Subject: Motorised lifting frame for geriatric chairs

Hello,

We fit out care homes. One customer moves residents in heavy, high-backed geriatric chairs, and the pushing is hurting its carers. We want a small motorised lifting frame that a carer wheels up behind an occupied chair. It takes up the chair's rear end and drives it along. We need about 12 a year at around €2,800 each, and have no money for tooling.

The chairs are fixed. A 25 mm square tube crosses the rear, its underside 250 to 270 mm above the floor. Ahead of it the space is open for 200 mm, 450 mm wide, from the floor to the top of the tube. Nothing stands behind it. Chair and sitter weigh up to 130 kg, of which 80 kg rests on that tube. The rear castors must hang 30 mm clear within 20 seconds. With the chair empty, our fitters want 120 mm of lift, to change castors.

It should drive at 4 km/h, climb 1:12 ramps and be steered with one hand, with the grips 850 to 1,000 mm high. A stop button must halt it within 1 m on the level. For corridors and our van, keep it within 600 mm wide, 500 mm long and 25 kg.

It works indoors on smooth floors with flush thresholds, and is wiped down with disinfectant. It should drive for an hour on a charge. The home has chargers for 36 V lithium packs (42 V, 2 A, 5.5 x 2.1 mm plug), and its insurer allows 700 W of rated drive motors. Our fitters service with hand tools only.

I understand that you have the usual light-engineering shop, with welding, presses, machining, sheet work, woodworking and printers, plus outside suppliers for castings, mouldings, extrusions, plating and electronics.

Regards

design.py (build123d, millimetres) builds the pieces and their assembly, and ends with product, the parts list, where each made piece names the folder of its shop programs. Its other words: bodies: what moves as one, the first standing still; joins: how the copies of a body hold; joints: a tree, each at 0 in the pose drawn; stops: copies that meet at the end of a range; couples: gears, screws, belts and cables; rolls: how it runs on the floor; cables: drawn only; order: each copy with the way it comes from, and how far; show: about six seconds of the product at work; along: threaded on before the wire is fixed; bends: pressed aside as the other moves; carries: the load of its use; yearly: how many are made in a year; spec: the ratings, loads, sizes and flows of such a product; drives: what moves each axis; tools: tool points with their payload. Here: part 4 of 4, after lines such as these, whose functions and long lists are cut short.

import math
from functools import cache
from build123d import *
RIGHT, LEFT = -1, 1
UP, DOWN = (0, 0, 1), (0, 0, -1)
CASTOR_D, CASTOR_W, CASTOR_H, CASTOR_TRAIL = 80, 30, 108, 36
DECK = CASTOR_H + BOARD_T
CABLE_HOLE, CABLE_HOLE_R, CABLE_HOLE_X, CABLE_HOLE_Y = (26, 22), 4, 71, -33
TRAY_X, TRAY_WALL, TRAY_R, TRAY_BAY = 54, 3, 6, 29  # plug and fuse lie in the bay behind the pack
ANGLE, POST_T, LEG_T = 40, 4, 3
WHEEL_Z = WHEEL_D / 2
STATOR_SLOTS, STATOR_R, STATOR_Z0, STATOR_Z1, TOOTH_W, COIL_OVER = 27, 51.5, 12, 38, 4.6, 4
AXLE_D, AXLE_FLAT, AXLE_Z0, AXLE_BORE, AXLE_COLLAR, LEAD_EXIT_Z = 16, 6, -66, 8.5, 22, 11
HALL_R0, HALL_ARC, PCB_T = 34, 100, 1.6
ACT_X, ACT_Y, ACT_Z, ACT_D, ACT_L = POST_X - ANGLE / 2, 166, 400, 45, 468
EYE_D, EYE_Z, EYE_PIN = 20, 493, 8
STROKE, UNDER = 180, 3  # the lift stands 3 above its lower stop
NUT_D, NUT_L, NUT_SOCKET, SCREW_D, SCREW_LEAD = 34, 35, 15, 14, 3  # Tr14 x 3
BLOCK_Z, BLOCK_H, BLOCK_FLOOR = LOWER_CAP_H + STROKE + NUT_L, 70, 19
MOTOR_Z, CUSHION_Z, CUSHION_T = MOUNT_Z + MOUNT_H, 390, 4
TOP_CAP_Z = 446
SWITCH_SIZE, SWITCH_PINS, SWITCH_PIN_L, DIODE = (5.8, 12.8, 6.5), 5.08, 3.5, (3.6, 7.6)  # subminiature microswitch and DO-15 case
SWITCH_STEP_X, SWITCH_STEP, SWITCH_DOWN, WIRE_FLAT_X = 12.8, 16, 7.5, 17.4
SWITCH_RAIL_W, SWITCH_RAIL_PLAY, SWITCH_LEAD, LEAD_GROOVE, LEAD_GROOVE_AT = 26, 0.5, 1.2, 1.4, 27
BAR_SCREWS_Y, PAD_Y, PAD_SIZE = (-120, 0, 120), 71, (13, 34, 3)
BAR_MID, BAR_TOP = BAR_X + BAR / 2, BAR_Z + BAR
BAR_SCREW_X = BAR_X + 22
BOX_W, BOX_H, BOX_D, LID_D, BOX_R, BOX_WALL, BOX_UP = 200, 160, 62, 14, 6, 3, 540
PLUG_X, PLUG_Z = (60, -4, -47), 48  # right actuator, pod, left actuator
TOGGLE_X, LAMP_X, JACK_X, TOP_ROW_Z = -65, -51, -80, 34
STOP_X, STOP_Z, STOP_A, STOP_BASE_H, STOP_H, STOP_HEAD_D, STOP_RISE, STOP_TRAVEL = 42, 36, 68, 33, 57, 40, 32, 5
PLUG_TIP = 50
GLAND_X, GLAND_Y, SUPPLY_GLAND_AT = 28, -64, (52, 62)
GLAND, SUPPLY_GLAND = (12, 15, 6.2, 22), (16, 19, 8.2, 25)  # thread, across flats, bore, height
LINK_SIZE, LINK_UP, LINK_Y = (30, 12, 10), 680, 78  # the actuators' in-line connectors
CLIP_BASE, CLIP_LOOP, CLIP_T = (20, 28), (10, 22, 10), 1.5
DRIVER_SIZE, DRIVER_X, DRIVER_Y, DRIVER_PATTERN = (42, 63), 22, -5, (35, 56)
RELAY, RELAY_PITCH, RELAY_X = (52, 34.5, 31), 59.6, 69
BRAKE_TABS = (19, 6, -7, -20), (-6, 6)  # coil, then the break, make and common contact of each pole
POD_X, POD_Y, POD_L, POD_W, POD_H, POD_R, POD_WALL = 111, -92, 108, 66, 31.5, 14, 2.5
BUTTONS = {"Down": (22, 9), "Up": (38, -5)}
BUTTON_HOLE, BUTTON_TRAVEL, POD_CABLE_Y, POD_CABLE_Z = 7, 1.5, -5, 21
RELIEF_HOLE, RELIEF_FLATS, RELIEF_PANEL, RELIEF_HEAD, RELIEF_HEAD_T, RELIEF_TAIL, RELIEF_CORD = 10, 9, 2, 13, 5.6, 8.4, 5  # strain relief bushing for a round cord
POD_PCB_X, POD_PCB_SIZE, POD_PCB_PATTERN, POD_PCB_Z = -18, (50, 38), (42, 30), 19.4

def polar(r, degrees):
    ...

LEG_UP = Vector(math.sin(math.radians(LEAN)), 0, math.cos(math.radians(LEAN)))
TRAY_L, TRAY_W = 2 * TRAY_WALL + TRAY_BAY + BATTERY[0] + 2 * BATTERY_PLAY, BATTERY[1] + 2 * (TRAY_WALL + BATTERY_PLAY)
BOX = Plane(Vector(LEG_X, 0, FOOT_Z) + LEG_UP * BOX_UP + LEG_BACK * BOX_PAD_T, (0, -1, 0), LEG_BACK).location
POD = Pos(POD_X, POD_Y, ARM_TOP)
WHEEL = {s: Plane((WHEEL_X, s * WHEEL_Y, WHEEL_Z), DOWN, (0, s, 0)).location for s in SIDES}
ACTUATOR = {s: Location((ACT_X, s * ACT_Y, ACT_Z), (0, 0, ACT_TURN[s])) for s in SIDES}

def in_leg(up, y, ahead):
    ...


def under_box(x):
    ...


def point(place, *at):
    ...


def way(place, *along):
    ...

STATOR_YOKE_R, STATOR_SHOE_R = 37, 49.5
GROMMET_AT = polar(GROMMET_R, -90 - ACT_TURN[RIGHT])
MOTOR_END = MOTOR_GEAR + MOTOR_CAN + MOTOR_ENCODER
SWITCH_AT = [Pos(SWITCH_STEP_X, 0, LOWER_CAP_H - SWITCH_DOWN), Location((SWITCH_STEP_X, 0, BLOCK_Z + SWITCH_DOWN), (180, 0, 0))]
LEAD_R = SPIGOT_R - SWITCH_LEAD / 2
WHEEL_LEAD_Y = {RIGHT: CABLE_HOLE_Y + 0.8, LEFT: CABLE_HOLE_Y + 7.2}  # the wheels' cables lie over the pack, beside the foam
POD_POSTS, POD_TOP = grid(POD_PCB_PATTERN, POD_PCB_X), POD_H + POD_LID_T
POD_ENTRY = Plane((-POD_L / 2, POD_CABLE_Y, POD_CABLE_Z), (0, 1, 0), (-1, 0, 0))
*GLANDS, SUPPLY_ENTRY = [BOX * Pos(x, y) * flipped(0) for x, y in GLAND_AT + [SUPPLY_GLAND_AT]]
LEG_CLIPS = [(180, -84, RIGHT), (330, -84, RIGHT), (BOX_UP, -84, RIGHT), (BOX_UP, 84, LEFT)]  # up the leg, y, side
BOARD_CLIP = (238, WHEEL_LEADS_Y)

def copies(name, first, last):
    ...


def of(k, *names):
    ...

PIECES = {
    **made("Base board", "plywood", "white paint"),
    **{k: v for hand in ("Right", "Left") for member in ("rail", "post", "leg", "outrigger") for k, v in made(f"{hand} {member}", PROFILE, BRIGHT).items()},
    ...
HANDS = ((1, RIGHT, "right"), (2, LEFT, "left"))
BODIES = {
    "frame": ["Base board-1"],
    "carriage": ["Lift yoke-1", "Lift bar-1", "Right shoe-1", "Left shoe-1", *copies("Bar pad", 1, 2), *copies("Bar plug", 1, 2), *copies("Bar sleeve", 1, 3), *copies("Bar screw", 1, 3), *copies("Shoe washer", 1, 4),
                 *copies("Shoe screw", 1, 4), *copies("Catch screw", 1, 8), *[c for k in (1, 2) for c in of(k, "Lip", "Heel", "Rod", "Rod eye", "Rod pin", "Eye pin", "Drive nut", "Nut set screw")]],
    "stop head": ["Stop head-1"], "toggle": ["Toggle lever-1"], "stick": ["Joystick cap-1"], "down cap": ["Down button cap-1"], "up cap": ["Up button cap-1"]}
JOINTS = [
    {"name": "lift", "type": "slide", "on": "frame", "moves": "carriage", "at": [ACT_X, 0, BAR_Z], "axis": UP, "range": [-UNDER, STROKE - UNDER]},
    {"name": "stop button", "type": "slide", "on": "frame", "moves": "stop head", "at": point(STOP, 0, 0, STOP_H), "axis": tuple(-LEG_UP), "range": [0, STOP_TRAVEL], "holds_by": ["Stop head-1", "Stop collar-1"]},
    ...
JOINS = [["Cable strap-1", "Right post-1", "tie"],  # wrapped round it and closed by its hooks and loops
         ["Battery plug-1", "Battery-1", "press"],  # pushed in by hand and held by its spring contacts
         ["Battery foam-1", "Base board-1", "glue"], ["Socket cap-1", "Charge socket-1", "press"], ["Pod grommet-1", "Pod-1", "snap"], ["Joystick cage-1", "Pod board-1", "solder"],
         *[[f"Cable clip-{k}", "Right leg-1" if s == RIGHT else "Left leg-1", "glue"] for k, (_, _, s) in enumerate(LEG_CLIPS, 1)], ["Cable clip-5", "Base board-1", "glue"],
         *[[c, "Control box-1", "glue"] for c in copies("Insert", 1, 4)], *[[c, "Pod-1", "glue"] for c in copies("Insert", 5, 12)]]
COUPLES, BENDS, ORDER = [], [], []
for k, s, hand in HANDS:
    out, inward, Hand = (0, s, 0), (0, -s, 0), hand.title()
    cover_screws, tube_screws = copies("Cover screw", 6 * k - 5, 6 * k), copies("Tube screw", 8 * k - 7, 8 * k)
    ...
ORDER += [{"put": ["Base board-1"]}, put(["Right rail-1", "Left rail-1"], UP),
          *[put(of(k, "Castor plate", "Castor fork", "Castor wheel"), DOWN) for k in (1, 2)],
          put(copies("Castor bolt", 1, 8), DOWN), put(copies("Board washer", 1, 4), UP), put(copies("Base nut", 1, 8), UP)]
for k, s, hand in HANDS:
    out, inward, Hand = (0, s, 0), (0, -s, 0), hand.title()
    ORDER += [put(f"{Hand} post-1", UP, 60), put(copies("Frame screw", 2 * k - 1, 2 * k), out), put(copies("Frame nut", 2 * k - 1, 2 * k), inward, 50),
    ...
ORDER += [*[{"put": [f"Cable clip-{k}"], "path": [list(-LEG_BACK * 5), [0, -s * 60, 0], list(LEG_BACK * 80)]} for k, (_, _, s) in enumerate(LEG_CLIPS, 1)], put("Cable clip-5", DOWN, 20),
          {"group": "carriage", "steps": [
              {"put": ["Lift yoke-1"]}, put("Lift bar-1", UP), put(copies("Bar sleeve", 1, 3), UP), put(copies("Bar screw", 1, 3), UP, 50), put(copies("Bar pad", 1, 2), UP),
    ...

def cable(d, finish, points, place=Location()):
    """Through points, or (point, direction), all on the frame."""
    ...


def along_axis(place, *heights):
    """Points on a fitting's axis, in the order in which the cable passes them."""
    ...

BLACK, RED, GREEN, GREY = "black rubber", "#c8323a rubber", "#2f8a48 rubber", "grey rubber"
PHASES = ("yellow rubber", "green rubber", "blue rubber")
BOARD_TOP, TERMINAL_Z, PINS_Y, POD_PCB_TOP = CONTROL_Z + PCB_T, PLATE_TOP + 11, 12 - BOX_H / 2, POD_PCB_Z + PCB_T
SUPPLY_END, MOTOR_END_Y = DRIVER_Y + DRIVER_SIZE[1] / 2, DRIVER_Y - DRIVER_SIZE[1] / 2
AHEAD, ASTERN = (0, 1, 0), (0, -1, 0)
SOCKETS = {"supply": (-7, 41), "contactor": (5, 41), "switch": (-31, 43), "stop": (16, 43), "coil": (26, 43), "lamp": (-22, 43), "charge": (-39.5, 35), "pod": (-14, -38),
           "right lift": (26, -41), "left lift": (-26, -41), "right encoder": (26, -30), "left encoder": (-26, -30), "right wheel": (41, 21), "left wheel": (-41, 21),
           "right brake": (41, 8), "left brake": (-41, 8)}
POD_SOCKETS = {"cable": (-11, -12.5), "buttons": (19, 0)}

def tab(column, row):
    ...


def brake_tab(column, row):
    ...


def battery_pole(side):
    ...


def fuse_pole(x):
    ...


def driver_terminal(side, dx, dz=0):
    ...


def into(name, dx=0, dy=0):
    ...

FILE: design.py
def either(side, *points):
    """Points of the box's right half, or their twins in its left."""
    flip = lambda p: (-side * p[0], *p[1:])
    return [tuple(map(flip, p)) if len(p) == 2 else flip(p) for p in points]


# Rails and what they feed
#   36 V battery (42 V full, 20 A), plug and 20 A fuse in the tray; two cores of 2.5 mm2 to the contactor's first pole and the controller's terminal.
#   36 V drive, behind that pole: two wheel drivers (each limited to 8 A from the battery and 20 A in a phase). Their speed pulses go back to the
#   controller, which holds both wheels to the stick's speed, 4 km/h at most, and ramps it by 0.5 m/s2.
#   36 V feed, behind a 5 A fuse at the controller's terminal: through the contactor's second pole the two lift bridges (2.1 A each, limited; 24 V by duty;
#   they run only while a button is held), and through a 1 A fuse and the toggle switch the logic and the three coils (0.4 A).
#   5 V, 0.5 A, from the controller's converter: processor, joystick and lift encoders. The wheel drivers feed their own Hall boards with 5 V.
#   Wheel motors: three 1.5 mm2 phases and five Hall leads in one sheath through the hollow axle. Two phases pass the brake relay's make contacts;
#   its break contacts tie them to the third.
#   Lift motors and encoders: six cores from a bridge through a round plug; each limit switch, with its diode, lies in the motor's lead.
#   Stop button: its closed contact lies in series with the coils of the contactor and both brake relays. So the button, the main switch, a fuse or the
#   battery's protection cuts all four motors and shorts the wheels' phases, which brakes them. The lead screws lock themselves.
#   Braking into a full battery: a clamp holds the rail at 45 V, and the processor drops the coils.
#   Charging, 42 V 2 A: through a diode to the feed, so that the socket's pin is dead. The plug opens the socket's break contact in the coils' return.
#   Joystick and buttons: six cores (5 V, ground, two axes, up, down) in the green cable. A sound axis reads 0.7 to 4.3 V; any open core reads outside that, and stops the unit.
#   Each grey lead in box and pod, and each button's lead, is one sheath with a core for every pin of its socket.
IN_CLIP = CLIP_T + CLIP_LOOP[2] / 2
SUPPLY_Y, OVER_PACK = CABLE_HOLE_Y - 6.6, CASTOR_H - 3.1
SUPPLY_FOOT, SUPPLY_HEAD = (CABLE_HOLE_X - 4, SUPPLY_Y, CASTOR_H - 18), (*SUPPLY_GLAND_AT, 16)
POD_INSIDE = (RELIEF_TAIL - POD_L / 2, POD_CABLE_Y, POD_CABLE_Z)


def up_the_leg(dy, clips=2):
    return [in_leg(110, LEG_CLIPS[0][1] + dy, 14), *[(in_leg(up, y + dy, LEG_T + IN_CLIP), tuple(LEG_UP)) for up, y, _ in LEG_CLIPS[:clips]]]


CABLES = [
    cable(RELIEF_CORD, GREEN, [*along_axis(POD * POD_ENTRY.location, -RELIEF_TAIL, RELIEF_HEAD_T), (25, -97, 925), (10, -88, 900), (8, -79, 863), (12, -82, 817),
                               (22, -102, 773), (35, -133, 725), (50, -152, 666), (60, -166, 622), (64, -190, 602), (59, -210, 585), (45, -219, 555), (18, -216, 506), (-4, -208, 446),
                               (-12, -183, 403), (-14, -136, 387), (-8, -70, 380), (8, -20, 411), (22, 2, 462), *along_axis(under_box(PLUG_X[1]), PLUG_TIP + 8, 21)]),
    cable(2, GREY, [(POD_INSIDE, (1, -0.5, 0.6)), (-42, -10, 24.5), (-41, -18, 26), (-35, -24.5, 25), ((POD_PCB_X + POD_SOCKETS["cable"][0], POD_SOCKETS["cable"][1] - 3, POD_PCB_TOP + 1.5), AHEAD)], POD),
    *[cable(2, colour, [((POD_PCB_X + POD_SOCKETS["buttons"][0] + 3, y, POD_PCB_TOP + 1.2), (1, 0, 0.1)), (11, y, 22), (x - BUTTON_HOLE / 2, y1, POD_TOP - 14)], POD)
      for colour, y, (x, y1) in ((RED, 1.5, BUTTONS["Down"]), (GREEN, -1.5, BUTTONS["Up"]))],
    cable(3, RED, [battery_pole(-1), (fuse_pole(-33), DOWN)]),  # battery to fuse
    cable(3, RED, [(fuse_pole(-11), UP), (66, -18, 67), (68, -34, 75), (SUPPLY_FOOT, UP)]),  # fuse and battery minus to the supply cable
    cable(3, BLACK, [battery_pole(1), (63, 23, 73), (61, -10, 73), (63, -32, 76), (SUPPLY_FOOT, UP)]),
    cable(8, BLACK, [(SUPPLY_FOOT, UP), ((*SUPPLY_FOOT[:2], DECK + 1), UP), (63, -58, 155), (52, -84, 192), *up_the_leg(-6.5), in_leg(440, -95, 9), in_leg(490, -95.5, 9),
                     (in_leg(BOX_UP, LEG_CLIPS[2][1] - 6.5, LEG_T + IN_CLIP), tuple(LEG_UP)), in_leg(564, -90, 22), in_leg(578, -84, 54), in_leg(597, -60, 60),
                     *along_axis(SUPPLY_ENTRY, SUPPLY_GLAND[3] + 1, -SUPPLY_HEAD[2])]),
    cable(3, RED, [(SUPPLY_HEAD, UP), (49, 60, 42), (38, 57, 60), (25, 55, 61), (tab(2, 0), DOWN)], BOX),  # supply to contactor
    cable(3, RED, [(tab(1, 0), UP), (12, 60, 60), (27, 59, 54), (32, 52, 38), (32, 40, 29), (driver_terminal(RIGHT, 10), ASTERN)], BOX),  # contactor to the wheel drivers
    cable(3, RED, [(driver_terminal(RIGHT, -10, 2), AHEAD), (0, 37, TERMINAL_Z + 2), (driver_terminal(LEFT, -10, 2), ASTERN)], BOX),
    cable(3, BLACK, [(SUPPLY_HEAD, UP), (45, 57, 27), (33, 48, 24), (28, 37, 24), (driver_terminal(RIGHT, 5, -2), ASTERN)], BOX),  # battery minus, from driver to driver
    cable(3, BLACK, [(driver_terminal(RIGHT, -6, -2), AHEAD), (0, 37, TERMINAL_Z - 2), (driver_terminal(LEFT, -6, -2), ASTERN)], BOX),
    cable(3, BLACK, [(driver_terminal(LEFT, 10), AHEAD), (-32, 42, 29), (-31, 53, 42), (-25, 51, 60), (-15, 45, 64), into("supply", -2.5)], BOX),  # minus to controller
    cable(3, RED, [(tab(2, 0), UP), (12, 52, 61), (1, 46, 63), into("supply", 2.5)], BOX),  # plus to controller
    *[cable(2.5, RED, [(tab(n, 1), UP), (x, 62, 65), (x0, 46, 68), into("contactor", dx)], BOX) for n, x, x0, dx in ((1, 3, 4, -2.5), (2, 16, 9, 2.5))],  # the pole that feeds the lift bridges
    *[cable(1.5, (RED, BLACK)[n], [(tab(0, n), UP), (-11, 56 + 12 * n, 62), (4, 56 + 12 * n, 71.5), (20 + 3 * n, 52 + 6 * n, 69), into("coil", dx)], BOX) for n, dx in ((0, -1.25), (1, 1.25))],  # its coil
    cable(2.5, GREY, [((STOP_X, BOX_H / 2 + STOP_H - 34, STOP_Z), ASTERN), ((STOP_X, BOX_H / 2 - 4, STOP_Z), ASTERN), (42, 67, 46), (39, 58, 66), (23, 46, 66), into("stop")], BOX),
    cable(2.5, GREY, [((TOGGLE_X, BOX_H / 2 - 17, TOP_ROW_Z), ASTERN), (-60, 54, 44), (-42, 47, 64), into("switch")], BOX),
    *[cable(1.5, colour, [((LAMP_X + dx, BOX_H / 2 - 14, TOP_ROW_Z), ASTERN), (dx - 46, 58, 44), (dx - 36, 55, 63), (dx - 25, 47, 66), into("lamp", dx)], BOX) for colour, dx in ((RED, -1.25), (BLACK, 1.25))],
    cable(2.5, GREY, [((JACK_X, BOX_H / 2 - 13, TOP_ROW_Z), ASTERN), (-74, 52, 42), (-60, 42, 60), (-46, 36, 64), into("charge")], BOX),
    *[cable(2.5, GREY, [((x, PINS_Y, PLUG_Z), AHEAD), ((x + SOCKETS[name][0]) / 2, -55, 62), into(name)], BOX) for x, name in zip(PLUG_X, ("right lift", "pod", "left lift"))],
    *[cable(2, GREY, [((PLUG_X[2 * k - 2] - 3 * s, PINS_Y, PLUG_Z + 2), AHEAD), (-s * 46, -52, 64), (-s * 33, -36, 65), into(f"{hand} encoder")], BOX) for k, s, hand in HANDS]]
UNDER_BOARD = {RIGHT: [(263, -40, 94)], LEFT: [(268, 20, 89), (262, -12, 96)]}
OVER_BOARD = {RIGHT: [(58, -50, 155), (51, -76, 192)], LEFT: [(57, -42, 157), (50, -68, 194)]}
IN_LEG_CLIPS = {RIGHT: 0.8, LEFT: 7.2}
TO_THE_GLAND = {RIGHT: [in_leg(*p) for p in ((390, -80, 30), (435, -62, 56), (468, -38, 54))], LEFT: [in_leg(*p) for p in ((380, -70, 32), (415, -40, 66), (456, 10, 62))]}
SPARE_LOOP = {RIGHT: [], LEFT: [in_leg(600, 62, 26), (156, 54, 790), (150, 56, 830), (140, 54, 856), (125, 55, 842), (127, 56, 808), (134, 50, 765), in_leg(612, 50, 14), in_leg(604, 63, 11), in_leg(620, 75, 9)]}
LEG_LOOP = {RIGHT: [(42, -59, 496), (58, -58, 484), (78, -58, 492), (96, -68, 525)], LEFT: [(34, 47, 465), (42, 49, 412), (60, 53, 392), (78, 66, 412), (92, 74, 470)]}
TOP_LOOP = {RIGHT: [(153, -66, 832), (144, -56, 846), (130, -66, 856), (128, -88, 860)],
            LEFT: [(156, 70, 834), (152, 50, 838), (141, 44, 812), (120, 50, 800), (102, 56, 822), (104, 68, 852)]}
HUB_LEADS = [*[(colour, y, layer, (*polar(STATOR_YOKE_R - 1.5, at), STATOR_Z0 - 2)) for colour, y, layer, at in zip(PHASES, (-1, -1, 1), (-1, 1, 1), (-10, -2, 6))],
             (GREY, 1, -1, (HALL_R0 + 1, 0, STATOR_Z0 - COIL_OVER - PCB_T - 1.5))]  # the five Hall leads


def switch_lead(k, side):
    """From an outer pin of the lower or upper limit switch into a groove of the rail."""
    along, (x, y) = (1, -1)[k], polar(LEAD_R, side * LEAD_GROOVE_AT)
    pin_x, _, z = point(SWITCH_AT[k], SWITCH_SIZE[0] / 2, 0, -SWITCH_PIN_L)
    return [((pin_x, side * SWITCH_PINS, z), (0, side, 0)), ((x, y, z + along * 2.5), (0, 0, along))]


def to_the_motor(y):
    """Over the wire flats and past the motor to its plug."""
    end = MOTOR_Z + MOTOR_END
    return [((LEAD_R - 0.3, y, BLOCK_Z + SWITCH_STEP), UP), ((LEAD_R - 0.3, y, end), UP), (12, y + 4, end + 9), ((4, y + 7, end + 4.5), (-1, 0, -1))]


UPPER_PIN = point(SWITCH_AT[1], SWITCH_SIZE[0] / 2, 0, -SWITCH_PIN_L)
SWITCH_LEADS = [  # both switches lie in series: from the motor's plug to the lower, from there to the upper, and back
    [*switch_lead(0, 1), (switch_lead(1, 1)[1][0], UP), *to_the_motor(3.5)],
    [*switch_lead(0, -1), *[(at, tuple(-Vector(along))) for at, along in switch_lead(1, -1)[::-1]]],
    [((UPPER_PIN[0], SWITCH_PINS, UPPER_PIN[2]), (1, -1, 0)), *to_the_motor(0)]]
SHEATH_END, DRIVER_SIDE = ((GLAND_X, GLAND_Y, 12), UP), DRIVER_X + 12
for k, s, hand in HANDS:
    lead_y, link = WHEEL_LEAD_Y[s], LEG_T + LINK_SIZE[2] / 2
    CABLES += [
        cable(6, BLACK, [*along_axis(WHEEL[s], 2, AXLE_Z0 - 2), *UNDER_BOARD[s], ((BOARD_CLIP[0] + 6, lead_y, OVER_PACK - 1.6), (-1, 0, 0)), ((BOARD_CLIP[0] - 12, lead_y, OVER_PACK - 1.6), (-1, 0, 0)),
                         *[((x, lead_y, OVER_PACK), (-1, 0, 0)) for x in (TRAY_X + TRAY_L - 14, CABLE_HOLE_X + 9)], ((CABLE_HOLE_X - 9, lead_y, DECK + 3), UP), *OVER_BOARD[s],
                         *up_the_leg(IN_LEG_CLIPS[s]), *TO_THE_GLAND[s], *along_axis(GLANDS[k - 1], GLAND[3] + 2, -SHEATH_END[0][2])]),
        *[cable(1.9, colour, [((-1.6 - layer, y, 2), UP), *[((x, y, LEAD_EXIT_Z + layer), (1, 0, 0)) for x in (5, 16)], (end, (1, 0, 0))], WHEEL[s])
          for colour, y, layer, end in HUB_LEADS],
        *[cable(1.9, colour, either(s, SHEATH_END, (DRIVER_X + dx + 2, -54, 24), ((DRIVER_X + dx, MOTOR_END_Y, TERMINAL_Z), AHEAD)), BOX) for colour, dx in ((PHASES[2], 4), (GREY, -6))],
        *[cable(1.9, PHASES[n], either(s, SHEATH_END, (38 + 4 * n, -59, 28), (56 + 12 * n, -44, 48), (62 + 12 * n, -28, 63), (brake_tab(3, n), DOWN)), BOX) for n in (0, 1)],  # motor to relay
        *[cable(1.9, PHASES[n], either(s, (brake_tab(2, n), UP), (57 + 5 * n, -11 - 2 * n, 63 + 4 * n), (49, -19 - 4 * n, 50), (46, -29 - 3 * n, 34 - n),
                                       ((DRIVER_SIDE, MOTOR_END_Y + 4 - 2.5 * n, TERMINAL_Z), (-1, 0, 0))), BOX) for n in (0, 1)],  # relay to driver
        cable(1.9, PHASES[2], either(s, (brake_tab(1, 1), UP), (RELAY_X, BRAKE_TABS[0][1], brake_tab(1, 1)[2] + 6), (brake_tab(1, 0), DOWN)), BOX),  # break contacts to the third phase
        cable(1.9, PHASES[2], either(s, (brake_tab(1, 0), UP), (56, 1, 63), (49, -10, 50), (46, -25, 33), ((DRIVER_SIDE, MOTOR_END_Y + 6.5, TERMINAL_Z), (-1, 0, 0))), BOX),
        *[cable(1.5, (RED, BLACK)[n], [*either(s, (brake_tab(0, n), UP), (57 + 6 * n, 14 + 2 * n, 63 + 4 * n), (46, 8 + 3 * n, 62 + 2 * n)), into(f"{hand} brake", dy=2.5 * n - 1.25)], BOX) for n in (0, 1)],
        cable(2, GREY, [*either(s, ((DRIVER_SIDE, SUPPLY_END - 3, TERMINAL_Z), (1, 0, 0)), (47, 27, 34), (51, 30, 52), (46, 25, 62)), into(f"{hand} wheel")], BOX),
        cable(4, RED, [*along_axis(under_box(PLUG_X[2 * k - 2]), 21, PLUG_TIP + 4), *LEG_LOOP[s], in_leg(500, s * 74, 12), (in_leg(BOX_UP, s * LINK_Y, LEG_T + IN_CLIP), tuple(LEG_UP)), *SPARE_LOOP[s],
                       (in_leg(LINK_UP - LINK_SIZE[0] / 2, s * LINK_Y, link), tuple(LEG_UP))]),
        cable(4, BLACK, [(in_leg(LINK_UP + LINK_SIZE[0] / 2, s * LINK_Y, link), tuple(LEG_UP)), *TOP_LOOP[s], (140, s * 108, 862), (162, s * 116, 864), (182, s * 121, 870), (ACT_X, s * 132, 888),
                         (ACT_X, s * 145, 908), (ACT_X, s * 165, 917), *along_axis(ACTUATOR[s] * Pos(*GROMMET_AT), EYE_Z + 3, TOP_CAP_Z - 1), (point(ACTUATOR[s], -4, 4.5, MOTOR_Z + MOTOR_END + 2.3), way(ACTUATOR[s], 0.4, 1, 0))]),
        *[cable(SWITCH_LEAD, GREY, points, ACTUATOR[s]) for points in SWITCH_LEADS]]

WHEEL_SPEED = round(math.degrees(4e6 / 3600 / WHEEL_Z))  # 4 km/h
LIFT_SPEED, LIFT_FORCE = 110 * SCREW_LEAD / 60, 1200  # 1.5 N m on Tr14 x 3 at an efficiency of 0.4 gives 1,250 N a side
LOAD_KG = 80  # the rear of a chair with its sitter

product = {
    "name": "Powered lift and drive unit for a geriatric chair",
    "yearly": 12,
    "pieces": PIECES, "bodies": BODIES, "joins": JOINS, "joints": JOINTS, "couples": COUPLES, "bends": BENDS, "order": ORDER,
    "stops": [{"joint": "lift", "at": -UNDER, "between": ["Drive nut-1", "Lower cap-1"]}, {"joint": "lift", "at": STROKE - UNDER, "between": ["Drive nut-1", "Bearing block-1"]}],
    "drives": [*[{"joint": f"{hand} wheel", "by": of(k, "Stator core", "Magnet ring"), "rated": 7.5, "peak": 15, "speed": WHEEL_SPEED, "brake": False} for k, _, hand in HANDS],
               {"joint": "lift", "by": ["Lift gearbox-1", "Lift motor shaft-1"], "rated": 2 * LIFT_FORCE, "peak": 2 * LIFT_FORCE, "speed": LIFT_SPEED}],  # two motors of 1,200 N each, kept level by their encoders
    "tools": [{"on": "Lift bar-1", "at": [BAR_SCREW_X, 0, BAR_TOP + PAD_SIZE[2]], "payload_kg": LOAD_KG}],
    "carries": [{"on": copies("Bar pad", 1, 2), "newtons": LOAD_KG * 10}],
    "rolls": {"along": [1, 0, 0], "wheels": [[f"{hand} wheel", f"Tyre-{k}"] for k, _, hand in HANDS] + [[f"{hand} castor wheel", f"Castor wheel-{k}"] for k, _, hand in HANDS]},
    "cables": CABLES,
    "show": [{"move": {"joystick.tilt": 15}, "seconds": 0.2}, {"move": {"roll": 300}, "seconds": 1.3},
             {"move": {"joystick.tilt": 0, "up button": BUTTON_TRAVEL}, "seconds": 0.2}, {"move": {"lift": 150}, "seconds": 1.6},
             {"move": {"joystick.tilt": -15, "up button": 0}, "seconds": 0.2}, {"move": {"roll": -200}, "seconds": 1.5},
             {"move": {"joystick.tilt": 0, "down button": BUTTON_TRAVEL}, "seconds": 0.2}, {"move": {"lift": 0}, "seconds": 1.4},
             {"move": {"down button": 0}, "seconds": 0.2}],
    "spec": {"grams": 20000, "volts": 36, "watts": 700},
}
